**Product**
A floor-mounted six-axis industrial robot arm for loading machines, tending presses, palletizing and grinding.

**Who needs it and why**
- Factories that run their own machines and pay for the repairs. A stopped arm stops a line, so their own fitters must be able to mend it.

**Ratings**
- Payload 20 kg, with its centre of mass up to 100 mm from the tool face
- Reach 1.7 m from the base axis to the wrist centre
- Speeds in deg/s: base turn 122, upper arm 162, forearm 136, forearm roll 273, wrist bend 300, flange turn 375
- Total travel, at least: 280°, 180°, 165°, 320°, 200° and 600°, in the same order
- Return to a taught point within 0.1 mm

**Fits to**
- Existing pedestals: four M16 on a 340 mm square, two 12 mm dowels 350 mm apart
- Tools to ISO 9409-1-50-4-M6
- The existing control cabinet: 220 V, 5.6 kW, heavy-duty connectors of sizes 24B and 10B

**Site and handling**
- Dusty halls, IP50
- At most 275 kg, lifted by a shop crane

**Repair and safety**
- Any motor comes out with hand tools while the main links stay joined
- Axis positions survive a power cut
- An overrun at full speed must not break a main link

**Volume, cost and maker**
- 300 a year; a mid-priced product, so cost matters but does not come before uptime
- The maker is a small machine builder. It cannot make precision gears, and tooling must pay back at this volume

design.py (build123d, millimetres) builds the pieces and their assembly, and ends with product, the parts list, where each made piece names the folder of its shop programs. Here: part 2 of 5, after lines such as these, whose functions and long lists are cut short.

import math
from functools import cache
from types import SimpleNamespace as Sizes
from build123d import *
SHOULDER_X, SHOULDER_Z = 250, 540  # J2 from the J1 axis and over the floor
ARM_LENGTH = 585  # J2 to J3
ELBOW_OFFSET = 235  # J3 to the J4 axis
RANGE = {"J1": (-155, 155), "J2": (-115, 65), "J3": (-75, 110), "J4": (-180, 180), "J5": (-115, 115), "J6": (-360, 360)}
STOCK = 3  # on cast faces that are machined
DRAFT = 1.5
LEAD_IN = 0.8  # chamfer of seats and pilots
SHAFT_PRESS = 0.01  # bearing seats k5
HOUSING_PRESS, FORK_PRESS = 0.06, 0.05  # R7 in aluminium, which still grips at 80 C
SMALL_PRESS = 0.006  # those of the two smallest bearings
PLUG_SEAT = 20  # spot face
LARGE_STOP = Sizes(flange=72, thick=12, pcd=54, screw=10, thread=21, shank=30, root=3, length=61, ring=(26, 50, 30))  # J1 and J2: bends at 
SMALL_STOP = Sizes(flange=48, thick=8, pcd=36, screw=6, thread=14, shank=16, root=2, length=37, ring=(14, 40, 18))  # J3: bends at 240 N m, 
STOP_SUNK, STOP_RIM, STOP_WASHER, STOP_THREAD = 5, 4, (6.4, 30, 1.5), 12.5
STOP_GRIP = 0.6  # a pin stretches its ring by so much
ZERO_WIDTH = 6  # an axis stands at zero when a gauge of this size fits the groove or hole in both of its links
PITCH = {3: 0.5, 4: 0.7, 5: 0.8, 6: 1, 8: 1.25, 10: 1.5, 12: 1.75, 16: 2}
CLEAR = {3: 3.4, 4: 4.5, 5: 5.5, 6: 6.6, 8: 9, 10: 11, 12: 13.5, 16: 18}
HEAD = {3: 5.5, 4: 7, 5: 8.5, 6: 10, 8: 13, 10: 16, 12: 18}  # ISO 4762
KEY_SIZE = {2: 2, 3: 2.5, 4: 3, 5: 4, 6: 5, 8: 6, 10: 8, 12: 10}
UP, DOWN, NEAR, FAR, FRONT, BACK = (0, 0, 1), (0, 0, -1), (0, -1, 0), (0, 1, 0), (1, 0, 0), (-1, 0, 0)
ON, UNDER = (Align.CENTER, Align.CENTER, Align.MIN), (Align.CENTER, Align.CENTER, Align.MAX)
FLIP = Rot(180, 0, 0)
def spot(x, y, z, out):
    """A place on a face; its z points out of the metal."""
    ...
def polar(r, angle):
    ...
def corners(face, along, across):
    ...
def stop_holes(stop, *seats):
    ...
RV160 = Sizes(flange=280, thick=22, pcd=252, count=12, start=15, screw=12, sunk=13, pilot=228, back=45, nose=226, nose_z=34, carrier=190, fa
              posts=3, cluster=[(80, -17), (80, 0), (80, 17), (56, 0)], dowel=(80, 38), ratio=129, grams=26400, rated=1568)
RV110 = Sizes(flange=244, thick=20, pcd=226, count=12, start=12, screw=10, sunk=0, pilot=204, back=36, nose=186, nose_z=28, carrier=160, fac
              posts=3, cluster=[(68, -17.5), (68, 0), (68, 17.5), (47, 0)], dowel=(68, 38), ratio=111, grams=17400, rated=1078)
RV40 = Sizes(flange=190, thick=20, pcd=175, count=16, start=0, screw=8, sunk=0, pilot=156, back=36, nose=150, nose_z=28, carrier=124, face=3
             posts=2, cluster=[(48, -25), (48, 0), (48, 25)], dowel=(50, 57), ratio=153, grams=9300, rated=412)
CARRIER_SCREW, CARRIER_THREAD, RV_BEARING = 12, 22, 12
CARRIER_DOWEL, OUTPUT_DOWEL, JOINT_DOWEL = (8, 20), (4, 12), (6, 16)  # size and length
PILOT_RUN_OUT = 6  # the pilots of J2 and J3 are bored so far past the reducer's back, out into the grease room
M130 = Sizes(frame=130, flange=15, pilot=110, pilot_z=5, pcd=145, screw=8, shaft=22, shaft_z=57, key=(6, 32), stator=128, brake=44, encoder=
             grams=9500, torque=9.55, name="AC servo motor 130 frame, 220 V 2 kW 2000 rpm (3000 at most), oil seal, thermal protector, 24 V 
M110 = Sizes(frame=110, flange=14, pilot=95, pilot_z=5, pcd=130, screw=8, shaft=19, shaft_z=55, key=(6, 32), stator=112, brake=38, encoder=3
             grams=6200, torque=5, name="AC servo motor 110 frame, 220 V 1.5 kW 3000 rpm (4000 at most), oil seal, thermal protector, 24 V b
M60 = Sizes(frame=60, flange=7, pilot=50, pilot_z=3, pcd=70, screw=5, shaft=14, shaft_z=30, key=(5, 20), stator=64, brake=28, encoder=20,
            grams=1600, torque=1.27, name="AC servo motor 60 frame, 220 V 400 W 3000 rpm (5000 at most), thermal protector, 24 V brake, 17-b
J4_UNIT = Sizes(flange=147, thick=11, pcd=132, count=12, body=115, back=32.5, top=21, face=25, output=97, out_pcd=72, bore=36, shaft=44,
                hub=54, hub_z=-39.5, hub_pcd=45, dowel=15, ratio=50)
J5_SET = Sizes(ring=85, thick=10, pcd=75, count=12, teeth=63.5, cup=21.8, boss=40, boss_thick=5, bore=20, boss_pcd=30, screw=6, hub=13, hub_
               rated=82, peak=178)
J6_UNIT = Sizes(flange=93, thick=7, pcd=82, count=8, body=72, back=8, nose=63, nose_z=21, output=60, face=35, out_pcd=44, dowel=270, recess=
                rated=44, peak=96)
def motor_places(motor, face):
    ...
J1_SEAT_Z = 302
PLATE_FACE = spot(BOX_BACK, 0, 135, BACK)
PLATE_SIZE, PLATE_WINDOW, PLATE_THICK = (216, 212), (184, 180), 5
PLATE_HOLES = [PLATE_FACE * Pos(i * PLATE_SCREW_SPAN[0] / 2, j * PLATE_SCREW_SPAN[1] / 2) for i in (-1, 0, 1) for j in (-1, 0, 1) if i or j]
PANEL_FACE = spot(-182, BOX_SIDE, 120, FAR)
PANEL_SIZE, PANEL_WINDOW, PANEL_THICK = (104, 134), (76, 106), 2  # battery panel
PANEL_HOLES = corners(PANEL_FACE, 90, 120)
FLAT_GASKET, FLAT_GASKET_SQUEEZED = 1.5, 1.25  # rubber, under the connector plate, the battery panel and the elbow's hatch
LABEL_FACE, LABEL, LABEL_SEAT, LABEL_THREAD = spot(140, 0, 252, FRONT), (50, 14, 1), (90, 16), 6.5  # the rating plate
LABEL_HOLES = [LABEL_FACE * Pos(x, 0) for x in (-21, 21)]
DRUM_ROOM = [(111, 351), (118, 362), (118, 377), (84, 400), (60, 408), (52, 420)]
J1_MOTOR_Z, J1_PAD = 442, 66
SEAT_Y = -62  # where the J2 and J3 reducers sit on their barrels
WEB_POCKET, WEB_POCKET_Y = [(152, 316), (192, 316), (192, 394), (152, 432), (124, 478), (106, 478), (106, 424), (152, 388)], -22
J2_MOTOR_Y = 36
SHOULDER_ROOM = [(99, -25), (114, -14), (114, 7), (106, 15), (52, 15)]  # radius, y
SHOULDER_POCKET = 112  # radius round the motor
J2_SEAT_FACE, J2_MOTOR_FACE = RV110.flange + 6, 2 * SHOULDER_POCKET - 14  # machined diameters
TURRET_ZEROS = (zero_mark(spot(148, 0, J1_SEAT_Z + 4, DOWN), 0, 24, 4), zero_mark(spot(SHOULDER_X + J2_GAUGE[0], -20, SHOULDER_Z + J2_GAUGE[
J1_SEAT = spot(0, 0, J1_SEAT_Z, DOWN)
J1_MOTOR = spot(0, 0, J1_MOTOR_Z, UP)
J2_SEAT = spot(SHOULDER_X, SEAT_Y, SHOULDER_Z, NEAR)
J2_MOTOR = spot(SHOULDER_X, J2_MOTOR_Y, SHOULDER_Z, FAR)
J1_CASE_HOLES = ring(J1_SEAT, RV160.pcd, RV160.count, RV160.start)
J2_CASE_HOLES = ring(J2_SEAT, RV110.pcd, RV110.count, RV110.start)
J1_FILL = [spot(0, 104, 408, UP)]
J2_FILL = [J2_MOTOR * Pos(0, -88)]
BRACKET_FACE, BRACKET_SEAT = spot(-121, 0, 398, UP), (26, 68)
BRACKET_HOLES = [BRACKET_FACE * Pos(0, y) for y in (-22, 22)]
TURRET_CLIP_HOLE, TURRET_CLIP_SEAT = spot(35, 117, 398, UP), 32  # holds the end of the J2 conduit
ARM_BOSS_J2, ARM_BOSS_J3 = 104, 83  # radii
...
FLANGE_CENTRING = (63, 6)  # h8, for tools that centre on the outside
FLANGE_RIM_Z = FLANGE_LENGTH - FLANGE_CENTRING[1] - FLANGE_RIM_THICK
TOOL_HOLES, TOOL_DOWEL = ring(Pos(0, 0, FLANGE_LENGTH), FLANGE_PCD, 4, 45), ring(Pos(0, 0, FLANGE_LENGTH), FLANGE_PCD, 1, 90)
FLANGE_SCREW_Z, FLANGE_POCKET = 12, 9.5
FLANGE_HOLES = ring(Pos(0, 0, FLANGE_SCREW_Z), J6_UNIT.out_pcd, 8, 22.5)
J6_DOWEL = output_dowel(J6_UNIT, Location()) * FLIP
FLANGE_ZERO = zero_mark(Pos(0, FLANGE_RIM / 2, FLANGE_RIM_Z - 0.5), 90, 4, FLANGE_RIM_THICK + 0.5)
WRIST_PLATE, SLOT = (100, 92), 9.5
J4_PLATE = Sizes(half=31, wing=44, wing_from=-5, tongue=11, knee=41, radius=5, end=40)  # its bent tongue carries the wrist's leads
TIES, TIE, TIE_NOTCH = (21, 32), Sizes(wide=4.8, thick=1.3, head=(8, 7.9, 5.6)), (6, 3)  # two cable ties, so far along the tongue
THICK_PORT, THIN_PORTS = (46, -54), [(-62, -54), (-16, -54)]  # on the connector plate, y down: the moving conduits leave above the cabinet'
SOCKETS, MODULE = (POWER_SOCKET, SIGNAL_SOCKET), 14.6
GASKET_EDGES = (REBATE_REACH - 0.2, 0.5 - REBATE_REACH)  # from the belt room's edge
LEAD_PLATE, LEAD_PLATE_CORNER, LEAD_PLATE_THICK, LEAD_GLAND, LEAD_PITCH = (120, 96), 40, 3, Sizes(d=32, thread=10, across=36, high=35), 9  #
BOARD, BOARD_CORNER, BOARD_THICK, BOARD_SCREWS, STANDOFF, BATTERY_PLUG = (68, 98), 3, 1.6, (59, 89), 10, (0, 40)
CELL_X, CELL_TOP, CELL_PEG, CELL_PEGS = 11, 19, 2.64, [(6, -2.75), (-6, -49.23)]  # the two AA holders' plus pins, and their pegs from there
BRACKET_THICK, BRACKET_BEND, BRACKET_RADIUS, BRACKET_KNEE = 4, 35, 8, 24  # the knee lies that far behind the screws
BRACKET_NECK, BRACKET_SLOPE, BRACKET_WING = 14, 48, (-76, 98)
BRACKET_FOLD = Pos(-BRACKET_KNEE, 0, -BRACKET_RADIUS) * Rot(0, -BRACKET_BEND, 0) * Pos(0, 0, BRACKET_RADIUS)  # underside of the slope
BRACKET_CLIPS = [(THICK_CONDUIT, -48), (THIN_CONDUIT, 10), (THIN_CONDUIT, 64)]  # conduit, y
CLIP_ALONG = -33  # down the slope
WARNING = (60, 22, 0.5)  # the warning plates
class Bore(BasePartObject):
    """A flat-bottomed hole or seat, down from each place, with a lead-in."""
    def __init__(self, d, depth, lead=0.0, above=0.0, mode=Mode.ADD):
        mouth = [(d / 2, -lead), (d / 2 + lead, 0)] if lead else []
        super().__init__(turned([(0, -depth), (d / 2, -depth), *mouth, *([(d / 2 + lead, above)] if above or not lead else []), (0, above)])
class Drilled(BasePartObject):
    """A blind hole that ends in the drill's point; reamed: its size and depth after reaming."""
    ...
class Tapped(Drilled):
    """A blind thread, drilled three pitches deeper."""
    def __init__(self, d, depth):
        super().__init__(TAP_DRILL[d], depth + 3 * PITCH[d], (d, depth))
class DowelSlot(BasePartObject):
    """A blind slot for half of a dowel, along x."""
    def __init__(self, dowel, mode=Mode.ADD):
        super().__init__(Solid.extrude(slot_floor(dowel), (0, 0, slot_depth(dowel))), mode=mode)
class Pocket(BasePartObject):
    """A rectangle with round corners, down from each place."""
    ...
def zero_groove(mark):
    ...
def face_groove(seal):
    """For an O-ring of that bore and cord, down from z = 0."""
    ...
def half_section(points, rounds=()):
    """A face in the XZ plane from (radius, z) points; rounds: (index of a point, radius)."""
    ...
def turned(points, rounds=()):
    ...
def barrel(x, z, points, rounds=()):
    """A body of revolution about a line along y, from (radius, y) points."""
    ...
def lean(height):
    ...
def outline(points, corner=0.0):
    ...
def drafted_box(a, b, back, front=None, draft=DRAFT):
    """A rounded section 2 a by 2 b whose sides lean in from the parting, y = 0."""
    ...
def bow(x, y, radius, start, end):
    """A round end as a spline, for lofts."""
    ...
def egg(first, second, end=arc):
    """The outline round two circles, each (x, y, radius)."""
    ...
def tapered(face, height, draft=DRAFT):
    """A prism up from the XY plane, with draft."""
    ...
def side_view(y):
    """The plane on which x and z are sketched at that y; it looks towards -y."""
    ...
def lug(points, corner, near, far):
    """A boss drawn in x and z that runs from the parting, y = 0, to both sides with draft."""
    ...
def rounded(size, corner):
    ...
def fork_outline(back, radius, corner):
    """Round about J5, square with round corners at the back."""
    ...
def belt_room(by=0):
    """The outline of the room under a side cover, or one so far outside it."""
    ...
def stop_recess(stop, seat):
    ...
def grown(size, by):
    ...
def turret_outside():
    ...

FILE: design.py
@cache
def turret_rooms():
    """Under the J1 motor, behind the J2 reducer with the pocket of its motor, and in the web."""
    drum = turned([(0, 270), (DRUM_ROOM[0][0], 270), *DRUM_ROOM, (DRUM_ROOM[-1][0], 470), (0, 470)], [(3, 6), (4, 8)])
    floor = J2_MOTOR_Y + STOCK
    shoulder = barrel(SHOULDER_X, SHOULDER_Z, [(0, -95), (SHOULDER_ROOM[0][0], -95), *SHOULDER_ROOM, (SHOULDER_ROOM[-1][0], floor), (SHOULDER_POCKET, floor), (SHOULDER_POCKET + 2, 98), (0, 98)], [(3, 6), (8, 5)])
    with BuildPart() as web:
        extrude(side_view(WEB_POCKET_Y) * outline(WEB_POCKET, 8), amount=WEB_POCKET_Y - 125)
        fillet(web.edges().group_by(Axis.Y)[0], 6)
    return drum, shoulder, web.part


def motor_pad():
    return J1_MOTOR * rounded((2 * J1_PAD + 6, 2 * J1_PAD + 6), 11)


def bracket_seat():
    return BRACKET_FACE * Pos(-2, 0) * rounded(grown(BRACKET_SEAT, 5), 6.5)


def make_turret():
    with BuildPart() as turret:
        add(turret_outside())
        add(turret_rooms(), mode=Mode.SUBTRACT)
        split(bisect_by=Plane.XY.offset(J1_SEAT_Z))
        with BuildPart(mode=Mode.SUBTRACT):  # seats and holes
            with Locations(J1_SEAT):
                Bore(RV160.pilot, RV160.back + 1, LEAD_IN)
            extrude([motor_pad(), bracket_seat()], amount=16, dir=UP)
            with Locations(J1_MOTOR):
                Bore(M130.pilot, J1_MOTOR_Z - DRUM_ROOM[-2][1], LEAD_IN)
            with Locations(J2_SEAT):
                Bore(J2_SEAT_FACE, 0, above=6)
                Bore(RV110.pilot, RV110.back + PILOT_RUN_OUT, LEAD_IN)
            with Locations(J2_MOTOR):
                Bore(J2_MOTOR_FACE, 0, above=6)
                Bore(M130.pilot, J2_MOTOR_Y - SHOULDER_ROOM[-1][1] + 1, LEAD_IN)
            with Locations(J1_CASE_HOLES):
                Tapped(RV160.screw, 24)
            with Locations(J2_CASE_HOLES):
                Tapped(RV110.screw, 18)
            with Locations(motor_places(M130, J1_MOTOR)):
                Tapped(M130.screw, 14)
            with Locations(motor_places(M130, J2_MOTOR)):
                Tapped(M130.screw, 12)
            with Locations(J1_FILL):
                Bore(PLUG_SEAT, 0, above=12)
            with Locations(J1_FILL + J2_FILL):
                Bore(10, 28)
            with Locations(TURRET_CLIP_HOLE):
                Bore(TURRET_CLIP_SEAT, 0, above=14)
            with Locations(BRACKET_HOLES + [TURRET_CLIP_HOLE]):
                Tapped(6, 10)
            add([face * face_groove(M130.seal) for face in (J1_MOTOR, J2_MOTOR)])
            add([zero_groove(mark) for mark in TURRET_ZEROS])
    return turret.part


def arm_plan(y, inset):
    """The upper arm's outline at one depth."""
    a, b = bow(0, 0, ARM_BOSS_J2 - inset, 89, 360 + ARM_FRONT_LEAVES[0]), bow(ARM_LENGTH, 0, ARM_BOSS_J3 - inset, ARM_FRONT_LEAVES[1], 85)
    front = Edge.make_spline([a @ 1, *[Vector(x, z + inset) for x, z in ARM_FRONT], b @ 0], [a % 1 * 490, b % 0 * 490], parameters=[0, 0.12, 0.26, 0.5, 0.71, 0.88, 1], scale=False)
    back = Edge.make_spline([b @ 1, *[Vector(x, z - inset) for x, z in ARM_BACK[::-1]], a @ 0], [b % 1 * 590, a % 0 * 590], parameters=[0, 0.25, 0.5, 0.75, 1], scale=False)
    return side_view(y) * Face(Wire([a, front, b, back]))


@cache
def arm_outside():
    with BuildPart() as arm:
        loft([arm_plan(y, inset) for y, inset in ARM_LEVELS])
        for slope, end in zip(ARM_SLOPES, (-120, 700)):
            with BuildSketch(Plane.XY):
                with BuildLine():
                    Spline(*slope, tangents=[(1 if end < 0 else -1, 0), Vector(slope[2]) - Vector(slope[1])])
                    Polyline(slope[2], (end, slope[2][1]), (end, ARM_RIM), slope[0])
                make_face()
            extrude(amount=120, both=True, mode=Mode.SUBTRACT)
        for x, radius in ARM_PADS:
            add(barrel(x, 0, [(0, -100), (radius + 1, -100), (radius, ARM_PAD_Y + STOCK), (0, ARM_PAD_Y + STOCK)]))
        for pad in USER_PADS:
            add(pad * Pos(0, 0, -10) * tapered(rounded(grown(USER_PAD, 0.5), 6), 10 + STOCK, 3))
        for stop, seat in ARM_STOPS:
            high, r = seat.position.Y + STOP_SUNK + STOCK - ARM_PARTING, stop.flange / 2 + STOP_RIM
            add(seat * Pos(0, 0, ARM_PARTING - seat.position.Y) * turned([(0, 0), (r + lean(high), 0), (r, high), (0, high)]))
    return arm.part


@cache
def arm_room():
    """The two dishes and the tube's bore between them."""
    with BuildPart() as room:
        for dish in DISHES:
            add(spot(0, DISH_Y - 80, 0, FAR) * tapered(egg(*[(x, -z, r + lean(80)) for x, z, r in dish]), 80))
        fillet(room.edges().group_by(Axis.Y)[-1], 5)
        loft([Plane((x, y, z), x_dir=UP, z_dir=FRONT) * drafted_box(wide, deep, corner, draft=0) for x, y, z, deep, wide, corner in ARM_ROOM])
    return room.part


def clip_seats():
    return [clip * Pos(14, 0) * rounded((54, 20), 7) for clip in ARM_CLIPS]


def cluster_field(unit, wide=CLUSTER_POCKET):
    """The sunk field round one cluster of screws, or the plate that lies in it."""
    with BuildSketch() as field:
        add(outline([polar(r, a) for r, a in unit.cluster]))
        offset(amount=wide / 2)
    return field.face()


def make_upper_arm():
    with BuildPart() as arm:
        add(arm_outside())
        add(arm_room(), mode=Mode.SUBTRACT)
        split(bisect_by=Plane(USER_PADS[0]), keep=Keep.BOTTOM)
        with BuildPart(mode=Mode.SUBTRACT):  # seats and holes
            for (x, radius), unit, dish in zip(ARM_PADS, (RV110, RV40), (J2_DISH, J3_DISH)):
                with Locations(spot(x, ARM_PAD_Y, 0, FAR)):
                    Bore(2 * radius + 6, 0, above=STOCK + 1)
                    Bore(unit.carrier, ARM_PAD_Y - CARRIER_Y, LEAD_IN)
                for k in range(unit.posts):
                    extrude(dish * Rot(0, 0, 360 * k / unit.posts) * cluster_field(unit), amount=CLUSTER_Y - DISH_Y + 1, dir=NEAR)
            with Locations(J2_CARRIER_HOLES + J3_CARRIER_HOLES):
                Bore(CLEAR[CARRIER_SCREW], 20)
            with Locations(ARM_DRAINS):
                Bore(DRAIN_SEAT, 0, above=3)
                Bore(10, 25)
            with Locations(USER_HOLES):
                Bore(6, 16)
            extrude(clip_seats(), amount=3, dir=NEAR)
            with Locations(ARM_CLIP_HOLES):
                Tapped(6, CLIP_THREAD)
            add([stop_recess(stop, seat) for stop, seat in ARM_STOPS])
            with Locations(J2_STOP_THROUGH):
                Bore(LARGE_STOP.screw, J2_STOP_WALL)
            with Locations(ARM_DOWELS):
                DowelSlot(CARRIER_DOWEL)
            with Locations(ARM_ZEROS):
                Drilled(ZERO_WIDTH, ARM_ZERO_DEPTH)
    return arm.part


def leg_edge(offset, z, bend):
    """The leg's back or front in the middle plane: up from the barrel, round the bend, into the collar."""
    start = (Rot(0, LEG_TILT, 0) * Pos(offset, 0, LEG_START)).position
    with BuildLine() as edge:
        FilletPolyline(start, (start.X + (z - start.Z) * math.tan(math.radians(LEG_TILT)), 0, z), (LEG_END, 0, z), radius=bend)
    return edge.wire()


def leg_sections(wall, count=13):
    back = leg_edge(LEG_BACK + wall, ELBOW_OFFSET + TUBE_R - wall, LEG_BACK_BEND - wall)
    front = leg_edge(LEG_FRONT - wall, ELBOW_OFFSET - TUBE_R + wall, LEG_FRONT_BEND + wall)
    for k in range(count):
        t = k / (count - 1)
        a, b = back @ t, front @ (1.75 * t - 0.75 * t * t)
        grow, round_off = [(u := min(max((t - start) / (end - start), 0), 1)) ** 2 * (3 - 2 * u) for start, end in ((0.1, 1), (0.3, 0.95))]
        half = LEG_HALF + (TUBE_R - LEG_HALF) * grow
        corner = [r + (half - 3 - r) * round_off - wall for r in LEG_CORNERS]
        across = (b - a).normalized()
        yield Plane((a + b) / 2, x_dir=across, z_dir=across.cross(Vector(FAR))) * drafted_box((b - a).length / 2, half - wall, *corner, draft=0 if wall else DRAFT)


def ear_outline(points, far):
    """An ear at its far side; the face that the buffer meets is blended into a disc that lies just inside the barrel."""
    with BuildSketch() as ear:
        add(outline(points, EAR_CORNER))
        Circle(ELBOW_R - lean(far) - 0.4)
        fillet(ear.vertices().sort_by_distance(Vector(points[0]))[0], EAR_ROOT)
    return ear.face()


@cache
def elbow_outside():
    r, near, axis = ELBOW_R, ELBOW_NEAR, Pos(0, 0, ELBOW_OFFSET) * Rot(0, 90, 0)
    with BuildPart() as elbow:
        loft(list(leg_sections(0)))
        add(barrel(0, 0, [(0, near), (r - lean(near), near), (r, 0), (r - lean(ELBOW_FAR), ELBOW_FAR), (0, ELBOW_FAR)], [(3, 8)]))
        fillet(elbow.edges(Select.NEW), 5)
        end = COLLAR_X[1] + STOCK
        add(axis * turned([(0, COLLAR_X[0] - 4), (COLLAR_R - 6, COLLAR_X[0] - 4), (COLLAR_R, COLLAR_X[0] + 1), (COLLAR_R, end), (0, end)], [(2, 3)]))
        x, top, (long, wide) = ELBOW_PAD.position.X, ELBOW_PAD.position.Z + STOCK, ELBOW_PAD_SIZE
        add(lug([(x - long / 2, 295), (x + long / 2, 295), (x + long / 2, top), (x - long / 2, top)], 2, -wide / 2, wide / 2))
        for reach, half in ((-ZERO_MARK_R, ZERO_MARK / 2), (TOP_MARK_R, TOP_MARK / 2)):  # the blocks at the J4 ring
            z, inner = ELBOW_OFFSET + reach, ELBOW_OFFSET + math.copysign(COLLAR_R - 6, reach)
            add(lug([(174, z), (end - 1, z), (end - 1, inner), (174, inner)], 2, -half, half))
        hatch = [(HATCH * Pos(0, side * HATCH_SIZE[1] / 2, out)).position for side, out in ((-1, -34), (1, -34), (1, STOCK + 1.5), (-1, STOCK + 1.5))]
        add(lug([(p.X, p.Z) for p in hatch], 3, -HATCH_SIZE[0] / 2 - 0.5, HATCH_SIZE[0] / 2 + 0.5))
        add(INLET * Pos(0, 0, -36) * tapered(rounded(grown(INLET_SIZE, 4), 12), 36 + STOCK, 5))
        with Locations(OUTLET * Pos(0, 0, STOCK)):
            Cone(OUTLET_BOSS / 2 + 3, OUTLET_BOSS / 2, 26, align=UNDER)
        for ear, far in EARS:
            add(spot(0, far, 0, NEAR) * tapered(ear_outline(ear, far), far - near))
        add(lug([polar(reach, CLIP_LUG_TURN + turn) for reach, turn in CLIP_LUG], 6, CLIP_LUG_Y[0], CLIP_LUG_Y[1] + STOCK))
    return elbow.part


@cache
def elbow_rooms():
    """Inside the leg with its openings, and behind the J3 reducer with the pocket of its motor."""
    with BuildPart() as leg:
        loft(list(leg_sections(ELBOW_WALL)))
        split(bisect_by=Plane.YZ.offset(BULKHEAD_X), keep=Keep.BOTTOM)
        with Locations(HATCH):
            Pocket(HATCH_WINDOW, 12, 30, 30)
        with Locations(J3_SEAT):
            Cylinder(LEG_FLOOR, 150, align=UNDER, mode=Mode.SUBTRACT)
        with Locations(J4_SEAT):
            Bore(J4_UNIT.body - 2 * STOCK, 40, above=55)
        with Locations(INLET):
            Bore(INLET_BORE - 2 * STOCK, 42, above=30)
        for low, high in (LUG_HOLES[:2], LUG_HOLES[2:]):  # the two lugs, each with two pads
            inner, span = abs(low.position.Y) - LUG_PAD / 2 - 1, high.position.Z - low.position.Z
            with Locations(spot(low.position.X + LUG_RELIEF, math.copysign(inner + 25, low.position.Y), low.position.Z + span / 2, BACK)):
                Pocket((50, span + LUG_PAD + 2), LUG_PAD / 2 + 1, LUG_THICK - LUG_RELIEF, mode=Mode.SUBTRACT)
        with Locations(LUG_HOLES):
            Bore(LUG_PAD, LUG_RELIEF + 1, above=STOCK, mode=Mode.SUBTRACT)
    floor, seat, recess = J3_MOTOR_Y + STOCK, SEAT_Y - STOCK, J3_RECESS / 2 - STOCK
    drive = barrel(0, 0, [(0, -110), (recess + 1, -110), (recess, seat), (ELBOW_ROOM[0][0], seat), *ELBOW_ROOM, (ELBOW_ROOM[-1][0], floor), (ELBOW_POCKET, floor), (ELBOW_POCKET + 2, 108), (0, 108)],
                   [(2, 3), (5, 6), (10, 5)])
    return leg.part, drive


def hatch_seat():
    return HATCH * rounded((HATCH_SIZE[0] + 3, HATCH_SIZE[1] + 20), 11)


def make_elbow_housing():
    with BuildPart() as elbow:
        add(elbow_outside())
        add(elbow_rooms(), mode=Mode.SUBTRACT)
        split(bisect_by=Plane.YZ.offset(COLLAR_X[1]), keep=Keep.BOTTOM)
        split(bisect_by=Plane(ELBOW_PAD), keep=Keep.BOTTOM)
        split(bisect_by=Plane(INLET), keep=Keep.BOTTOM)
        with BuildPart(mode=Mode.SUBTRACT):  # seats and holes
            extrude(hatch_seat(), amount=30, dir=HATCH.z_axis.direction)
            with Locations(J3_SEAT):
                Bore(J3_RECESS, 0, above=SEAT_Y - ELBOW_NEAR)
                Bore(RV40.pilot, RV40.back + PILOT_RUN_OUT, LEAD_IN)
            with Locations(J3_MOTOR):
                Bore(J3_MOTOR_FACE, 0, above=6)
                Bore(M110.pilot, J3_MOTOR_Y - ELBOW_ROOM[-1][1] + 1, LEAD_IN)
            add([J3_MOTOR * face_groove(M110.seal), *[zero_groove(mark) for mark in ELBOW_ZEROS]])
            with Locations(J4_SEAT):
                Bore(J4_RECESS, 0, above=COLLAR_X[1] - J4_SEAT_X)
                Bore(J4_UNIT.body, J4_UNIT.back + 2, LEAD_IN)
            with Locations(OUTLET):
                Bore(OUTLET_SEAT, 0, above=6)
                Bore(25, 24)
            with Locations(INLET):
                Bore(INLET_BORE, 40)
            with Locations(J3_CASE_HOLES):
                Tapped(RV40.screw, 17)
            with Locations(motor_places(M110, J3_MOTOR)):
                Tapped(M110.screw, 13)
            with Locations(J3_FILL):
                Bore(10, 24)
            with Locations(J4_CASE_HOLES):
                Tapped(5, 15.5)
            with Locations(INLET_HOLES):
                Tapped(5, 11)
            with Locations(LUG_HOLES):
                Bore(LUG_SEAT, 0, above=STOCK + 1)
                Bore(5, LUG_THICK + 1)
            with Locations(HATCH_HOLES):
                Tapped(4, 9)
            with Locations(ELBOW_CLIP_HOLE):
                Bore(ELBOW_CLIP_SEAT, 0, above=STOCK + 1)
            with Locations(ELBOW_PAD_HOLES + [ELBOW_CLIP_HOLE]):
                Tapped(6, 11)
    return elbow.part


def neck_section(x, high, wide, corner):
    return Plane((x, 0, 0), x_dir=UP, z_dir=BACK) * drafted_box(high, wide, corner)


@cache
def neck_outside():
    with BuildPart() as neck:
        loft([neck_section(x, high, wide, corner) for x, high, wide, corner, _ in NECK_ROWS])
        start = NECK_ROOT - STOCK
        add(Rot(0, 90, 0) * turned([(0, start), (ROOT_R, start), (ROOT_R, ROOT_END), (ROOT_R - 6, ROOT_END + 8), (0, ROOT_END + 8)], [(2, 4)]))
        for z, x, half in ((-ZERO_MARK_R + 2, 224, ZERO_MARK / 2), (ROOT_R + 4, 211, TOP_MARK / 2)):  # the blocks at the J4 ring
            inner = math.copysign(ROOT_R - 8, z)
            add(lug([(199, z), (x, z), (x, inner), (199, inner)], 2, -half, half))
        for hole in NECK_HOLES:  # scallops for the corner screws
            y, z = hole.position.Y, hole.position.Z
            sy, sz = math.copysign(1, y), math.copysign(1, z)
            with BuildSketch(Plane.YZ.offset(hole.position.X - NECK_SCREW_STOCK)) as notch:
                Polygon((y - sy * SCALLOP_R, z - sz * SCALLOP_R), (y + sy * 30, z - sz * (SCALLOP_R + 1)), (y + sy * 30, z + sz * 30), (y - sy * SCALLOP_R, z + sz * 30), align=None)
                fillet(notch.vertices().sort_by_distance((0, 0, 0))[0], SCALLOP_R)
            extrude(amount=160, dir=BACK, mode=Mode.SUBTRACT)
    return neck.part

@cache
def neck_room():
    with BuildPart() as room:
        rows = [(NECK_FLOOR + 2, *NECK_ROWS[0][1:]), *NECK_ROWS[1:], (NECK_END + 45, *NECK_ROWS[-1][1:])]
        loft([neck_section(x, high - NECK_WALL, wide - NECK_WALL, corner) for x, high, wide, _, corner in rows])
        with Locations(spot(NECK_FLOOR + 4, 0, 0, FRONT)):
            Cylinder(NECK_BORE / 2 - STOCK, 60, align=UNDER)
    return room.part


def make_neck():
    with BuildPart() as neck:
        add(neck_outside())
        add(neck_room(), mode=Mode.SUBTRACT)
        split(bisect_by=Plane.YZ.offset(NECK_ROOT))
        split(bisect_by=Plane.YZ.offset(NECK_END), keep=Keep.BOTTOM)
        with BuildPart(mode=Mode.SUBTRACT):  # seats and holes
            with Locations(spot(NECK_ROOT, 0, 0, BACK)):
                Bore(J4_UNIT.output, J4_OUTPUT_X - NECK_ROOT, LEAD_IN)
            with Locations(spot(J4_OUTPUT_X, 0, 0, BACK)):
                Bore(NECK_BORE, 16)
                Bore(SLEEVE_COLLAR, SLEEVE_COLLAR_THICK)
            with Locations(spot(NECK_FLOOR, 0, 0, FRONT)):
                Bore(NECK_SEAT, 0, above=4)
            with Locations(J4_OUTPUT_HOLES):
                Bore(CLEAR[5], 12)
            with Locations(NECK_HOLES):
                Bore(CLEAR[8], NECK_FLANGE)
            with Locations(NECK_SCREW_SEATS):
                Bore(NECK_SCREW_SEAT, 0, above=NECK_SCREW_STOCK + 1)
            with Locations(J4_DOWEL):
                DowelSlot(OUTPUT_DOWEL)
            add(zero_groove(NECK_ZERO))
            with Locations(NECK_DOWELS[0]):
                Drilled(5.8, 12, (6, 10))
            with Locations(NECK_DOWELS[1]):
                DowelSlot(JOINT_DOWEL)
    return neck.part


@cache
def fork_outside():
    side, back = FORK_SIDE + STOCK + lean(FORK_R), FORK_BACK - STOCK - lean(FORK_R)
    with BuildPart() as fork:
        extrude(side_view(0) * fork_outline(back - 5, FORK_R, 0), amount=side + 5, both=True)
        with BuildSketch(mode=Mode.PRIVATE) as plan:
            Polygon((back, -side), (90, -side), (90, -GAP), (GAP_BACK, -GAP), (GAP_BACK, GAP), (90, GAP), (90, side), (back, side), align=None)
            fillet(plan.vertices().filter_by_position(Axis.X, GAP_BACK, GAP_BACK), 8)
        half = tapered(plan.face(), FORK_R + 5)
        add(half.fuse(FLIP * half), mode=Mode.INTERSECT)
        for swing in (RANGE["J5"][0] - 2, RANGE["J5"][1] + 2):  # room for the wrist at both ends of J5
            with Locations(Rot(0, 90 - swing, 0)):
                Cylinder(SWING_R, 140, align=ON, mode=Mode.SUBTRACT)
        with BuildSketch(Plane(FORK_PAD).offset(-35)):
            RectangleRounded(*grown(FORK_PAD_SIZE, 1), 8)
        extrude(amount=35 + STOCK, taper=DRAFT)
        fillet(fork.edges(Select.NEW), 4)
        with Locations([(x, y, FORK_R - 8) for x, y in CHEEK_MARKS]):
            Cone(4.5, 3.5, 13, align=ON)
    return fork.part


def motor_window():
    """The opening that a wrist motor goes through with its plugs on, their leads bent back beside them."""
    return Pos(0, PLUG_ROOM / 2) * rounded((MOTOR_WINDOW[0], MOTOR_WINDOW[1] + PLUG_ROOM), 6)


@cache
def fork_room():
    with BuildPart() as room:
        extrude(side_view(0) * outline(FORK_ROOM + [(x, -z) for x, z in FORK_ROOM[::-1]]), amount=FORK_ROOM_SIDE, both=True)
        fillet(room.edges(), 5)
        with Locations(FORK_PAD * Pos(0, 0, -16)):
            Pocket(grown(FORK_PAD_SIZE, -8), 6, 30)
        with Locations(FORK_JOINT):
            Bore(FORK_MOUTH, 26, above=40)
        for floor, motor in ((NEAR_FLOOR, J5_MOTOR), (FAR_FLOOR, J6_MOTOR)):
            out = floor.z_axis.direction
            extrude(floor * Pos(0, 0, STOCK) * belt_room(-2), amount=45, dir=out)
            extrude(motor * Pos(0, 0, -16) * motor_window(), amount=24, dir=out)
        with Locations(FAR_FLOOR):
            Bore(FAR_BORE - 2 * STOCK, 2 * BELT_FLOOR + 8, above=8)
    return room.part


def make_fork():
    with BuildPart() as fork:
        add(fork_outside())
        add(fork_room(), mode=Mode.SUBTRACT)
        for face in (*COVER_SEATS, FORK_JOINT, FORK_PAD):
            split(bisect_by=Plane(face), keep=Keep.BOTTOM)
        with BuildPart(mode=Mode.SUBTRACT):  # seats and holes
            for floor, bore in ((NEAR_FLOOR, NEAR_BORE), (FAR_FLOOR, FAR_BORE - FORK_PRESS)):
                extrude(floor * belt_room(), amount=20, dir=floor.z_axis.direction)
                with Locations(floor):
                    Bore(bore, 12, LEAD_IN)
            with Locations(CARRIER_HOLES + RETAINER_HOLES):
                Bore(4, 12)
            with Locations(J5_PLATE_HOLES + J6_PLATE_HOLES):
                Tapped(5, 10)
            add(zero_groove(FORK_ZERO))
            with Locations(COVER_HOLES + LEAD_PLATE_HOLES):
                Tapped(4, 9)
            with Locations(corners(FORK_JOINT, *JOINT_SPAN)):
                Tapped(8, 19)
            with Locations(FORK_DOWELS):
                Drilled(5.8, 10, (6, 8))
            with Locations(FORK_PAD_HOLES):
                Tapped(6, 10)
    return fork.part


@cache
def cover_outside():
    """z = 0 is the face on the fork."""
    side, rear = COVER_BEVEL
    with BuildPart() as cover:
        loft([Pos(0, 0, -STOCK) * fork_outline(COVER_BACK, FORK_R, 5), Pos(0, 0, COVER_SKIRT) * fork_outline(COVER_BACK + 0.3, FORK_R - 0.3, 5),
              Pos(0, 0, COVER_HEIGHT) * fork_outline(COVER_BACK + rear, FORK_R - side, 5)], ruled=True)
        fillet(cover.edges().group_by(Axis.Z)[-1], 10)
    return cover.part


@cache
def cover_room():
    side, rear = COVER_BEVEL
    with BuildPart() as room:
        back, radius = BELT_ROOM_BACK + REBATE_REACH, BELT_ROOM_R - REBATE_REACH
        loft([Pos(0, 0, -STOCK) * fork_outline(back, radius, 8), Pos(0, 0, 4) * fork_outline(back + 1, radius - 0.5, 8),
              Pos(0, 0, COVER_HEIGHT - COVER_WALL) * fork_outline(COVER_BACK + rear + 1, FORK_R - side - 1.5, 8)], ruled=True)
        fillet(room.edges().filter_by_position(Axis.Z, 4, 4), 4)
    return room.part


def make_side_cover():
    with BuildPart() as cover:
        add(cover_outside())
        add(cover_room(), mode=Mode.SUBTRACT)
        split(bisect_by=Plane.XY)
        with BuildPart(mode=Mode.SUBTRACT):  # seats and holes
            extrude(belt_room(REBATE_REACH), amount=REBATE, dir=UP)
            with Locations(COVER_LANDS):
                Bore(COVER_POCKET, 0, above=10)
                Bore(CLEAR[4], COVER_LAND)
    return cover.part


@cache
def wrist_outside():
    side, (start, end) = WRIST_SIDE + STOCK, NOSE_X
    with BuildPart() as wrist:
        add(barrel(0, 0, [(0, -side), (WRIST_R, -side), (WRIST_R, side), (0, side)]))
        add(Rot(0, 90, 0) * turned([(0, 0), (WRIST_NECK_R, 0), (WRIST_NECK_R, start - NOSE_CONE), (NOSE_R, start), (NOSE_R, end + STOCK), (0, end + STOCK)], [(2, 3), (3, 2)]))
        fillet(wrist.edges(Select.NEW), 3)
    return wrist.part


@cache
def wrist_room():
    with BuildPart() as room:
        near, far = WRIST_ROOM_SIDE
        add(barrel(0, 0, [(0, -near), (WRIST_ROOM_R, -near), (WRIST_ROOM_R, far), (0, far)], [(1, 8), (2, 8)]))
        add(Rot(0, 90, 0) * turned([(0, 20), (23, 20), (27, 50), (WRIST_BORE / 2, 70), (WRIST_BORE / 2, 165), (0, 165)], [(3, 20)]))
        with Locations(TRUNNION_FACE):
            Bore(TRUNNION_SPIGOT - 2 * STOCK, 30, above=32)
    return room.part


def make_wrist_housing():
    with BuildPart() as wrist:
        add(wrist_outside())
        add(wrist_room(), mode=Mode.SUBTRACT)
        split(bisect_by=Plane(NOSE_FACE), keep=Keep.BOTTOM)
        with BuildPart(mode=Mode.SUBTRACT):  # seats and holes
            with Locations(BEARING_FACE, TRUNNION_FACE):
                Bore(WRIST_FACE, 0, above=8)
            with Locations(BEARING_FACE):
                Bore(MAIN_BEARING[1] - HOUSING_PRESS, WRIST_SIDE - BEARING_Y, LEAD_IN)
                Bore(CUP_ROOM, WRIST_SIDE - CUP_Y)
            with Locations(CUP_FACE):
                Bore(J5_SET.bore, 16, 0.5)
            with Locations(TRUNNION_FACE):
                Bore(TRUNNION_SPIGOT, 26, LEAD_IN)
            with Locations(NOSE_FACE):
                Bore(NOSE_PILOT, 7, LEAD_IN)
            with Locations(CUP_HOLES):
                Bore(J5_SET.screw, 16)
            with Locations(TRUNNION_HOLES + NOSE_HOLES):
                Tapped(4, 9.2)
            with Locations(WRIST_FILL):
                Bore(PLUG_SEAT, 0, above=4)
                Bore(10, 14)
            add(zero_groove(WRIST_ZERO))
    return wrist.part


# ================================================================ turned and milled pieces
def broken(points, *corners_, by=BREAK):
    """A turned profile with the named corners chamfered."""
    out = []
    for k, p in enumerate(points):
        ways = [(Vector(q) - Vector(p)).normalized() * by for q in (points[k - 1], points[(k + 1) % len(points)])]
        out += [(round(p[0] + w.X, 3), round(p[1] + w.Y, 3)) for w in ways] if k in corners_ else [p]
    return out


def sleeve_profile():
    """z = 0 on the J4 output, towards the wrist."""
    (bore, tube), end, head = SLEEVE_TUBE, SLEEVE_END - J4_OUTPUT_X, NECK_FLOOR - J4_OUTPUT_X
    collar, seat = SLEEVE_COLLAR / 2 - 0.2, NECK_BORE / 2 + 0.04
    points = [(bore / 2, end), (tube / 2, end), (tube / 2, 0), (collar, 0), (collar, SLEEVE_COLLAR_THICK), (seat, SLEEVE_COLLAR_THICK), (seat, head), (bore / 2, head)]
    return broken(points, 0, 1, 6, 7, by=LEAD_IN)


def stop_profile(stop):
    """z = 0 in the recess; the fillet at the root is not in it."""
    flange, shank, seat, shoulder = (stop.flange - SPIGOT_PLAY) / 2, stop.shank / 2, (stop.ring[0] + STOP_GRIP) / 2, stop.length - stop.ring[2]
    return broken([(0, 0), (flange, 0), (flange, stop.thick), (shank, stop.thick), (shank, shoulder), (seat, shoulder), (seat, stop.length), (0, stop.length)], 1, 2, 6)


def carrier_profile():
    """The main bearing's inner ring sits on a greased seat; the shim in the far cheek keeps it against the shoulder."""
    seat, pilot, top = CARRIER_SEAT / 2, (NEAR_BORE - SPIGOT_PLAY) / 2, BELT_FLOOR + CARRIER_FLANGE_THICK
    shoulder, track, step = BEARING_Y + MAIN_BEARING[2], OUTPUT_SEAL[0] / 2, WRIST_SIDE + 1
    return broken([(CARRIER_BORE / 2, BEARING_Y), (seat, BEARING_Y), (seat, shoulder), (track, shoulder), (track, step), (pilot, step), (pilot, BELT_FLOOR), (CARRIER_FLANGE / 2, BELT_FLOOR),
                   (CARRIER_FLANGE / 2, top), (J5_SET.ring / 2, top), (J5_SET.ring / 2, SPLINE_Y), (CARRIER_BORE / 2, SPLINE_Y)], 1, 3, 5, 8, 9)


def cap_profile():
    seat, rim, top, end = (INPUT_BEARING[1] - SMALL_PRESS) / 2, (J5_SET.ring - SPIGOT_PLAY) / 2, CAP_Z + CAP_THICK, INPUT_SEAL_Z + 0.4
    lip, floor = seat - 1.5, INPUT_BEARING_Z - CAP_LIP
    return broken([(lip, floor), (CAP_RECESS / 2, floor), (CAP_RECESS / 2, CAP_Z), (rim, CAP_Z), (rim, top), (CAP_BOSS / 2, top), (CAP_BOSS / 2, end), (seat, end), (seat, INPUT_BEARING_Z),
                   (lip, INPUT_BEARING_Z)], 3, 4, 6, 7)


def seal_sleeve_profile():
    bore, track = (SHAFT + 0.01) / 2, INPUT_SEAL[0] / 2
    return broken([(bore, SEAL_SLEEVE_Z), (track, SEAL_SLEEVE_Z), (track, PULLEY_SEAT), (bore, PULLEY_SEAT)], 0, 1, 2, 3, by=0.3)


def clamp_profile():
    """The pilot bearing slides in its seat, against a wave washer."""
    spigot, seat, top, floor = (J5_SET.bore - SPIGOT_PLAY) / 2, (PILOT_BEARING[1] + 0.01) / 2, CLAMP_Z + CLAMP_THICK, PILOT_BEARING_Z - PILOT_SPRING[3]
    return broken([(6.5, CLAMP_END), (spigot, CLAMP_END), (spigot, CLAMP_Z), (CLAMP / 2, CLAMP_Z), (CLAMP / 2, top), (seat, top), (seat, floor), (6.5, floor)], 1, 4, 5)


def input_shaft_profile():
    journal, shoulder = (PILOT_BEARING[0] + SMALL_PRESS) / 2, PILOT_BEARING_Z + PILOT_BEARING[2]
    return broken([(0, PILOT_BEARING_Z), (journal, PILOT_BEARING_Z), (journal, shoulder), (journal + 1, shoulder), (journal + 1, shoulder + 2), (7, shoulder + 2), (7, SPLINE_Y), (SHAFT / 2, SPLINE_Y),
                   (SHAFT / 2, SHAFT_END), (0, SHAFT_END)], 1, 8)


def trunnion_profile():
    (start, end), spigot, seat, bore = TRUNNION_Z, (TRUNNION_SPIGOT - SPIGOT_PLAY) / 2, (FAR_BEARING[0] + SHAFT_PRESS) / 2, SHAFT_BEARING[1] / 2
    return broken([(bore - 2, start), (spigot, start), (spigot, WRIST_SIDE), (TRUNNION_SHOULDER / 2, WRIST_SIDE), (TRUNNION_SHOULDER / 2, FAR_BEARING_Z), (seat, FAR_BEARING_Z), (seat, end), (bore, end),
                   (bore, SHAFT_BEARINGS_Z[0]), (bore - 2, SHAFT_BEARINGS_Z[0])], 1, 6, 7)


def cross_shaft_profile():
    r, journal, (first, second) = SHAFT / 2, (SHAFT_BEARING[0] + SHAFT_PRESS) / 2, SHAFT_BEARINGS_Z
    return broken([(0, BEVEL.shaft_end), (r, BEVEL.shaft_end), (r, BEVEL_SHOULDER), (journal, BEVEL_SHOULDER), (journal, first + SHAFT_BEARING[2]), (journal + 1.5, first + SHAFT_BEARING[2]), (journal + 1.5, second),
                   (journal, second), (journal, PULLEY_SEAT), (r, PULLEY_SEAT), (r, SHAFT_END), (0, SHAFT_END)], 1, 3, 8, 10, by=0.4)


def pinion_shaft_profile():
    r, journal, collar, (first, second) = SHAFT / 2, (SHAFT_BEARING[0] + SHAFT_PRESS) / 2, PINION_COLLAR / 2, PINION_BEARINGS_Z
    return broken([(0, BEVEL.shaft_end), (r, BEVEL.shaft_end), (r, BEVEL_SHOULDER), (journal, BEVEL_SHOULDER), (journal, first + SHAFT_BEARING[2]), (collar, first + SHAFT_BEARING[2]), (collar, second),
                   (journal, second), (journal, PINION_SHOULDER), (r, PINION_SHOULDER), (r, PINION_END), (0, PINION_END)], 1, 3, 5, 6, 8, 10, by=0.4)


def pinion_housing_profile():
    """The bearing at the gear floats in the long bore, against a wave washer; the other sits on a shoulder, flush with the flange."""
    h, bore, floor, flange = PINION_HOUSING, SHAFT_BEARING[1] / 2, PINION_BEARINGS_Z[0] - PINION_SPRING[3], (J6_UNIT.body - SPIGOT_PLAY) / 2
    seat, shoulder = PINION_BEARING[1] / 2, PINION_BEARINGS_Z[1]
    return broken([(PINION_SPRING[0] / 2, h.start), (h.tube / 2, h.start), (h.tube / 2, PINION_SEAT_Z), (flange, PINION_SEAT_Z), (flange, PINION_TOP_Z), (seat, PINION_TOP_Z), (seat, shoulder),
                   (bore, shoulder), (bore, floor), (PINION_SPRING[0] / 2, floor)], 1, 3, 4, 5, 7)


def pinion_spacer_profile():
    bore, outside = [d / 2 for d in PINION_SPACER]
    return broken([(bore, PINION_TOP_Z), (outside, PINION_TOP_Z), (outside, PINION_HUB_Z), (bore, PINION_HUB_Z)], 0, 1, 2, 3, by=0.3)


def adapter_profile():
    spigot, bore = (NOSE_PILOT - SPIGOT_PLAY) / 2, J6_UNIT.body / 2
    return broken([(ADAPTER_BORE / 2, -ADAPTER_SPIGOT), (spigot, -ADAPTER_SPIGOT), (spigot, 0), (NOSE_R, 0), (NOSE_R, ADAPTER_RIM), (ADAPTER_STEP / 2, ADAPTER_RIM), (ADAPTER_STEP / 2, ADAPTER_LENGTH),
                   (bore, ADAPTER_LENGTH), (bore, ADAPTER_FLOOR), (ADAPTER_BORE / 2, ADAPTER_FLOOR)], 1, 3, 4, 6, 7, 9)


def flange_profile():
    spigot, centring, (pilot, deep) = (J6_UNIT.recess - SPIGOT_PLAY) / 2, (FLANGE_CENTRING[0] - 0.02) / 2, FLANGE_PILOT
    rim = (FLANGE_RIM_Z, FLANGE_RIM_Z + FLANGE_RIM_THICK)
    return broken([(6, -FLANGE_SPIGOT), (spigot, -FLANGE_SPIGOT), (spigot, 0), (FLANGE_HUB / 2, 0), (FLANGE_HUB / 2, rim[0]), (FLANGE_RIM / 2, rim[0]), (FLANGE_RIM / 2, rim[1]), (centring, rim[1]),
                   (centring, FLANGE_LENGTH), (pilot / 2, FLANGE_LENGTH), (pilot / 2, FLANGE_LENGTH - deep), (6, FLANGE_LENGTH - deep)], 1, 3, 5, 6, 8, 9)


def key_place(z, shaft=SHAFT, depth=KEY_DEPTH):
    """The floor of a keyseat on the +x side of a shaft; x runs along the shaft."""
    return Location(Plane((shaft / 2 - depth, 0, z), x_dir=UP, z_dir=FRONT))


def keyseat(z):
    with BuildSketch() as floor:
        SlotOverall(KEY_LENGTH + 0.2, KEY)
    return key_place(z) * floor.face()


def stop_pin(stop):
    profile = stop_profile(stop)
    with BuildPart() as pin:
        revolve(half_section(profile, [(profile.index((stop.shank / 2, stop.thick)), stop.root)]))
        with BuildPart(mode=Mode.SUBTRACT):
            with Locations(stop_holes(stop, Pos(0, 0, stop.thick))):
                Bore(CLEAR[stop.screw], stop.thick)
            with Locations((0, 0, stop.length)):
                Tapped(6, STOP_THREAD)
    return pin.part


def make_large_stop_pin():
    return stop_pin(LARGE_STOP)


def make_small_stop_pin():
    return stop_pin(SMALL_STOP)


def make_cable_sleeve():
    with BuildPart() as sleeve:
        revolve(half_section(sleeve_profile()))
    return sleeve.part


def make_spline_carrier():
    with BuildPart() as carrier:
        revolve(half_section(carrier_profile()))
        with Locations(CARRIER_FLANGE_HOLES):
            Bore(CLEAR[4], CARRIER_FLANGE_THICK, mode=Mode.SUBTRACT)
        with BuildPart(mode=Mode.SUBTRACT):
            with Locations(SPLINE_HOLES):
                Tapped(4, 7.2)
    return carrier.part


def make_input_cap():
    with BuildPart() as cap:
        revolve(half_section(cap_profile()))
        with Locations((0, 0, INPUT_CIRCLIP.z)):
            Cylinder(INPUT_CIRCLIP.groove / 2, INPUT_CIRCLIP.width, align=ON, mode=Mode.SUBTRACT)
        with Locations(CAP_HOLES):
            Bore(CLEAR[4], CAP_THICK, mode=Mode.SUBTRACT)
        with Locations(J5_FILL):
            Bore(10, CAP_THICK, mode=Mode.SUBTRACT)
    return cap.part


def make_seal_sleeve():
    with BuildPart() as sleeve:
        revolve(half_section(seal_sleeve_profile()))
    return sleeve.part


def make_cup_clamp():
    with BuildPart() as clamp:
        revolve(half_section(clamp_profile()))
        with Locations(CLAMP_HOLES):
            Bore(CLEAR[J5_SET.screw], CLAMP_THICK, mode=Mode.SUBTRACT)
    return clamp.part


def keyed_shaft(profile, keys, end=SHAFT_END):
    with BuildPart() as shaft:
        revolve(half_section(profile))
        extrude([keyseat(z) for z in keys], amount=KEY, dir=FRONT, mode=Mode.SUBTRACT)
        with BuildPart(mode=Mode.SUBTRACT):
            with Locations((0, 0, end)):
                Tapped(4, END_THREAD)
    return shaft.part


def make_input_shaft():
    return keyed_shaft(input_shaft_profile(), (GENERATOR_KEY_Z, PULLEY_KEY_Z))


def make_cross_shaft():
    return keyed_shaft(cross_shaft_profile(), (BEVEL_KEY_Z, PULLEY_KEY_Z))


def make_pinion_shaft():
    return keyed_shaft(pinion_shaft_profile(), (BEVEL_KEY_Z, PINION_KEY_Z), PINION_END)


def make_pinion_housing():
    with BuildPart() as housing:
        revolve(half_section(pinion_housing_profile()))
        with Locations(PINION_FLANGE_HOLES):
            Bore(CLEAR[4], PINION_HOUSING.flange, mode=Mode.SUBTRACT)
    return housing.part


def make_pinion_spacer():
    with BuildPart() as spacer:
        revolve(half_section(pinion_spacer_profile()))
    return spacer.part


def make_trunnion():
    with BuildPart() as trunnion:
        revolve(half_section(trunnion_profile()))
        with Locations((0, 0, CIRCLIP.z)):
            Cylinder(CIRCLIP.groove / 2, CIRCLIP.width, align=ON, mode=Mode.SUBTRACT)
        with Locations(TRUNNION_SCREW_SEATS):
            Bore(TRUNNION_POCKET, 0, above=10, mode=Mode.SUBTRACT)
            Bore(CLEAR[4], TRUNNION_SCREW_Z - WRIST_SIDE, mode=Mode.SUBTRACT)
    return trunnion.part


def make_gearbox_adapter():
    with BuildPart() as adapter:
        revolve(half_section(adapter_profile()))
        with BuildPart(mode=Mode.SUBTRACT):
            with Locations(ADAPTER_HOLES):
                Bore(ADAPTER_POCKET, 0, above=ADAPTER_LENGTH)
                Bore(CLEAR[4], ADAPTER_SCREW_Z)
            with Locations(J6_CASE_HOLES):
                Tapped(5, 10.5)
            with Locations(PINION_HOLES):
                Tapped(4, 9)
            add(zero_groove(ADAPTER_ZERO))
    return adapter.part


def make_tool_flange():
    with BuildPart() as flange:
        revolve(half_section(flange_profile()))
        with BuildPart(mode=Mode.SUBTRACT):
            with Locations(FLANGE_HOLES):
                Bore(FLANGE_POCKET, 0, above=FLANGE_LENGTH)
                Bore(CLEAR[5], FLANGE_SCREW_Z)
            with Locations(TOOL_HOLES):
                Tapped(6, 10)
            with Locations(TOOL_DOWEL):
                Drilled(5.8, 10, (6, 8))
            with Locations(J6_DOWEL):
                DowelSlot(OUTPUT_DOWEL)
            add(zero_groove(FLANGE_ZERO))
    return flange.part


# ================================================================ sheet pieces and the board; each lies on z = 0
def screwed_ring(size, pcd, count, screw, start=0):
    bore, outside, thick = size
    with BuildPart() as plate:
        with BuildSketch():
            Circle(outside / 2)
            Circle(bore / 2, mode=Mode.SUBTRACT)
            with PolarLocations(pcd / 2, count, start):
                Circle(CLEAR[screw] / 2, mode=Mode.SUBTRACT)
        extrude(amount=thick)
    return plate.part


def make_bearing_retainer():
    return screwed_ring(RETAINER, RETAINER_PCD, len(RETAINER_HOLES), 4, 30)


def make_pinion_retainer():
    return screwed_ring(PINION_RETAINER, PINION_HOUSING.pcd, PINION_HOUSING.count, 4)


def cluster_plate(unit):
    """Origin on the reducer's axis."""
    with BuildPart() as plate:
        with BuildSketch():
            add(cluster_field(unit, CLUSTER_PLATE))
            with Locations([polar(*screw) for screw in unit.cluster]):
                Circle(CLUSTER_PLATE_HOLE / 2, mode=Mode.SUBTRACT)
        extrude(amount=CLUSTER_PLATE_THICK)
    return plate.part


def make_j2_washer_plate():
    return cluster_plate(RV110)


def make_j3_washer_plate():
    return cluster_plate(RV40)


def make_j4_washer_plate():
    return screwed_ring(J4_WASHER_PLATE, J4_UNIT.out_pcd, J4_UNIT.count, 5)


def motor_plate(edge, slots, turn):
    """A small motor's seat within that outline."""
    with BuildSketch() as plate:
        add(edge)
        Circle(M60.pilot / 2 + 0.15, mode=Mode.SUBTRACT)
        with PolarLocations(M60.pcd / 2, 4, 45):
            Circle(M60.screw / 2, mode=Mode.SUBTRACT)
        with Locations(slots):  # to tension the belt
            SlotOverall(SLOT, CLEAR[5], rotation=turn, mode=Mode.SUBTRACT)
    return plate.face()


def make_wrist_motor_plate():
    with BuildPart() as plate:
        extrude(motor_plate(rounded(WRIST_PLATE, 6), corners(Location(), *PLATE_SCREWS), 0), amount=MOTOR_PLATE)
    return plate.part


def mirrored(half):
    return half + [(-x, y) for x, y in half[::-1]]


def j4_plate_face():
    """From under the motor to where the tongue's bend begins."""
    p = J4_PLATE
    with BuildSketch() as edge:
        add(outline(mirrored([(p.half, -p.half), (p.half, p.wing_from - 8), (p.wing, p.wing_from), (p.wing, p.half), (p.tongue, p.half), (p.tongue, p.knee)])))
        fillet(edge.vertices().filter_by_position(Axis.Y, -p.half, p.half), 4)
    return motor_plate(edge.face(), J4_PLATE_SLOTS, 90)


def j4_tongue_face():
    """y runs from the bend to the tip; the notches keep the cable ties in their places."""
    p = J4_PLATE
    with BuildSketch() as tongue:
        Rectangle(2 * p.tongue, p.end - p.radius, align=(Align.CENTER, Align.MIN))
        fillet(tongue.vertices().group_by(Axis.Y)[-1], 3)
        with Locations([(side * p.tongue, along - p.radius) for side in (-1, 1) for along in TIES]):
            RectangleRounded(2 * TIE_NOTCH[1], TIE_NOTCH[0], 0.5, mode=Mode.SUBTRACT)
    return tongue.face()


def make_j4_motor_plate():
    p = J4_PLATE
    with BuildPart() as plate:
        extrude(j4_plate_face(), amount=MOTOR_PLATE, dir=UP)
        revolve(plate.faces().sort_by(Axis.Y)[-1], Axis((0, p.knee, -p.radius), BACK), 90)
        extrude(Pos(0, p.knee + p.radius, -p.radius) * Rot(-90, 0, 0) * j4_tongue_face(), amount=MOTOR_PLATE, dir=FAR)
    return plate.part

def on_face(face, places):
    return [face.inverse() * p for p in places]


def make_connector_plate():
    with BuildPart() as plate:
        with BuildSketch():
            RectangleRounded(*PLATE_SIZE, 8)
            with Locations(on_face(PLATE_FACE, PLATE_HOLES)):
                Circle(CLEAR[5] / 2, mode=Mode.SUBTRACT)
            with Locations(THICK_PORT):
                Circle(INLET_BORE / 2, mode=Mode.SUBTRACT)
                with Locations(on_face(INLET, INLET_HOLES)):
                    Circle(5 / 2, mode=Mode.SUBTRACT)
            with Locations(THIN_PORTS):
                Circle(25.4 / 2, mode=Mode.SUBTRACT)
            for socket in SOCKETS:
                with Locations(socket.at):
                    RectangleRounded(*socket.cut, 3, mode=Mode.SUBTRACT)
                    with GridLocations(*socket.screws, 2, 2):
                        Circle(4 / 2, mode=Mode.SUBTRACT)
        extrude(amount=PLATE_THICK)
    return plate.part


def make_battery_panel():
    with BuildPart() as panel:
        with BuildSketch():
            RectangleRounded(*PANEL_SIZE, 7)
            with Locations(on_face(PANEL_FACE, PANEL_HOLES)):
                Circle(CLEAR[5] / 2, mode=Mode.SUBTRACT)
            with GridLocations(*BOARD_SCREWS, 2, 2):
                Circle(CLEAR[3] / 2, mode=Mode.SUBTRACT)
        extrude(amount=PANEL_THICK)
    return panel.part


def make_rating_plate():
    with BuildPart() as plate:
        with BuildSketch():
            RectangleRounded(*LABEL[:2], 1.5)
            with Locations(on_face(LABEL_FACE, LABEL_HOLES)):
                Circle(CLEAR[3] / 2, mode=Mode.SUBTRACT)
        extrude(amount=LABEL[2])
    return plate.part


def make_elbow_hatch():
    with BuildPart() as hatch:
        with BuildSketch():
            RectangleRounded(*grown(HATCH_SIZE, -0.5), 6)
            with Locations(on_face(HATCH, HATCH_HOLES)):
                Circle(CLEAR[4] / 2, mode=Mode.SUBTRACT)
        extrude(amount=HATCH_THICK)
    return hatch.part


def make_cover_gasket():
    with BuildPart() as gasket:
        with BuildSketch():
            add(belt_room(GASKET_EDGES[0]))
            add(belt_room(GASKET_EDGES[1]), mode=Mode.SUBTRACT)
        extrude(amount=GASKET)
    return gasket.part


# The flat gaskets: outline and its corner, window and its corner, screw holes and their size
PLATE_GASKET = (PLATE_SIZE, 8, PLATE_WINDOW, 14, on_face(PLATE_FACE, PLATE_HOLES), CLEAR[5])
PANEL_GASKET = (PANEL_SIZE, 7, PANEL_WINDOW, 6, on_face(PANEL_FACE, PANEL_HOLES), CLEAR[5])
HATCH_GASKET = (grown(HATCH_SIZE, -0.5), 6, HATCH_WINDOW, 12, on_face(HATCH, HATCH_HOLES), CLEAR[4])


def flat_gasket(size, corner, window, window_corner, holes, d):
    with BuildPart() as gasket:
        with BuildSketch():
            RectangleRounded(*size, corner)
            RectangleRounded(*window, window_corner, mode=Mode.SUBTRACT)
            with Locations(holes):
                Circle(d / 2, mode=Mode.SUBTRACT)
        extrude(amount=FLAT_GASKET)
    return gasket.part


def make_plate_gasket():
    return flat_gasket(*PLATE_GASKET)


def make_panel_gasket():
    return flat_gasket(*PANEL_GASKET)


def make_hatch_gasket():
    return flat_gasket(*HATCH_GASKET)


def make_lead_plate():
    with BuildPart() as plate:
        with BuildSketch():
            RectangleRounded(*LEAD_PLATE, LEAD_PLATE_CORNER)
            Circle(LEAD_GLAND.d / 2 + 0.2, mode=Mode.SUBTRACT)
            with Locations(on_face(FORK_JOINT, LEAD_PLATE_HOLES)):
                Circle(CLEAR[4] / 2, mode=Mode.SUBTRACT)
        extrude(amount=LEAD_PLATE_THICK)
    return plate.part


def clip_screw_y(conduit, y):
    return y + conduit / 2 + CLIP_REACH


def make_conduit_bracket():
    """Origin under its two screws; the slope carries the three conduit clips."""
    (long, wide), t, r = BRACKET_SEAT, BRACKET_THICK, BRACKET_RADIUS
    with BuildPart() as bracket:
        with BuildSketch() as foot:
            Polygon((-BRACKET_KNEE, -wide / 2), (long / 2, -wide / 2), (long / 2, wide / 2), (-BRACKET_KNEE, wide / 2), align=None)
            fillet(foot.vertices().group_by(Axis.X)[-1], 6)
            with Locations(on_face(BRACKET_FACE, BRACKET_HOLES)):
                Circle(CLEAR[6] / 2, mode=Mode.SUBTRACT)
        extrude(amount=t)
        revolve(bracket.faces().sort_by(Axis.X)[0], Axis((-BRACKET_KNEE, 0, -r), NEAR), BRACKET_BEND)
        with BuildSketch(Plane(BRACKET_FOLD)) as slope:
            Polygon((0, wide / 2), (-BRACKET_NECK, wide / 2), (-BRACKET_NECK, BRACKET_WING[1]), (-BRACKET_SLOPE, BRACKET_WING[1]), (-BRACKET_SLOPE, BRACKET_WING[0]),
                    (-BRACKET_NECK, BRACKET_WING[0]), (-BRACKET_NECK, -wide / 2), (0, -wide / 2), align=None)
            fillet(slope.vertices().filter_by_position(Axis.X, -BRACKET_SLOPE, -BRACKET_NECK), 5)
            with Locations([(CLIP_ALONG, clip_screw_y(*clip)) for clip in BRACKET_CLIPS]):
                Circle(CLEAR[6] / 2, mode=Mode.SUBTRACT)
        extrude(amount=t)
    return bracket.part


def make_battery_board():
    with BuildPart() as board:
        with BuildSketch():
            RectangleRounded(*BOARD, BOARD_CORNER)
            with GridLocations(*BOARD_SCREWS, 2, 2):
                Circle(3.2 / 2, mode=Mode.SUBTRACT)
            with Locations((-CELL_X, CELL_TOP), (CELL_X, CELL_TOP)):
                with Locations(CELL_PEGS):
                    Circle(CELL_PEG / 2, mode=Mode.SUBTRACT)
        extrude(amount=BOARD_THICK)
    return board.part


# ================================================================ bought units
def tube(bore, outside, start, end):
    return turned([(bore / 2, start), (outside / 2, start), (outside / 2, end), (bore / 2, end)])


@cache
def make_screw(d, length):
    """ISO 4762."""
    with BuildPart() as screw:
        revolve(half_section([(0, -length), (d / 2 - 0.6 * PITCH[d], -length), (d / 2, 0.6 * PITCH[d] - length), (d / 2, 0), (HEAD[d] / 2, 0), (HEAD[d] / 2, 0.9 * d), (HEAD[d] / 2 - 0.1 * d, d), (0, d)]))
        with BuildSketch(Plane.XY.offset(d)):
            RegularPolygon(KEY_SIZE[d] / 2, 6, major_radius=False)
        extrude(amount=-0.55 * d, mode=Mode.SUBTRACT)
    return screw.part


@cache
def make_button_screw(d, length):
    """ISO 7380."""
    head, high = 0.95 * d, 0.55 * d
    with BuildPart() as screw:
        revolve(half_section([(0, -length), (0.39 * d, -length), (d / 2, 0.12 * d - length), (d / 2, 0), (head, 0), (head, 0.15 * high), (0.9 * head, 0.4 * high), (0.42 * head, high), (0, high)]))
        with BuildSketch(Plane.XY.offset(high)):
            RegularPolygon(KEY_SIZE[d - 1] / 2, 6, major_radius=False)
        extrude(amount=-0.6 * high, mode=Mode.SUBTRACT)
    return screw.part


@cache
def make_ring(bore, outside, height):
    """Washers, the shim and the stop rings."""
    with BuildPart() as washer:
        add(tube(bore, outside, 0, height))
    return washer.part


@cache
def socket_plug(d, length, key):
    """A headless screw; z = 0 is its top."""
    with BuildPart() as plug:
        Cylinder(d / 2, length, align=UNDER)
        chamfer(plug.edges().group_by(Axis.Z)[0], 0.5)
        with BuildSketch():
            RegularPolygon(key / 2, 6, major_radius=False)
        extrude(amount=-length / 2, mode=Mode.SUBTRACT)
    return plug.part


@cache
def make_dowel(size):
    with BuildPart() as dowel:
        Cylinder(size[0] / 2, size[1], align=ON)
        chamfer(dowel.edges().filter_by(GeomType.CIRCLE), size[0] / 10)
    return dowel.part


def make_wave_washer(size):
    bore, outside, sheet, high = size
    wave = (high - sheet) / 2
    rims = [Edge.make_spline([(*polar(d / 2, turn), wave + wave * math.cos(math.radians(3 * turn))) for turn in range(0, 360, 10)], periodic=True) for d in (bore, outside)]
    with BuildPart() as washer:
        extrude(Face.make_surface_from_curves(*rims), amount=sheet, dir=UP)
    return washer.part


def make_cable_tie():
    """Drawn tight round the tongue and the four leads on it; the tongue's underside is y = 0."""
    wide, high = 2 * (J4_PLATE.tongue - TIE_NOTCH[1]), MOTOR_PLATE + 14
    with BuildPart() as tie:
        with BuildSketch() as loop:
            Rectangle(wide, high, align=(Align.CENTER, Align.MIN))
            fillet(loop.vertices().group_by(Axis.Y)[-1], 4)
            inside = loop.face()
            offset(amount=TIE.thick)
            add(inside, mode=Mode.SUBTRACT)
        extrude(amount=TIE.wide / 2, both=True)
        with Locations(spot(0, -TIE.thick / 2, 0, NEAR)):
            Pocket(TIE.head[:2], 1.6, 0, TIE.head[2])
    return tie.part


def make_warning_plate():
    """Self-adhesive; calls for a prop."""
    with BuildPart() as plate:
        with BuildSketch():
            RectangleRounded(*WARNING[:2], 2)
        extrude(amount=WARNING[2])
    return plate.part


def make_key():
    with BuildPart() as key:
        with BuildSketch():
            SlotOverall(KEY_LENGTH, KEY)
        extrude(amount=KEY)
    return key.part


@cache
def make_o_ring(bore, cord):
    with BuildPart() as seal:
        Torus((bore + cord) / 2, cord / 2)
    return seal.part


def groove(d, cord):
    """The bore of the O-ring that seals a pilot of that size, squeezed by a fifth."""
    return round(d - 1.6 * cord, 1)
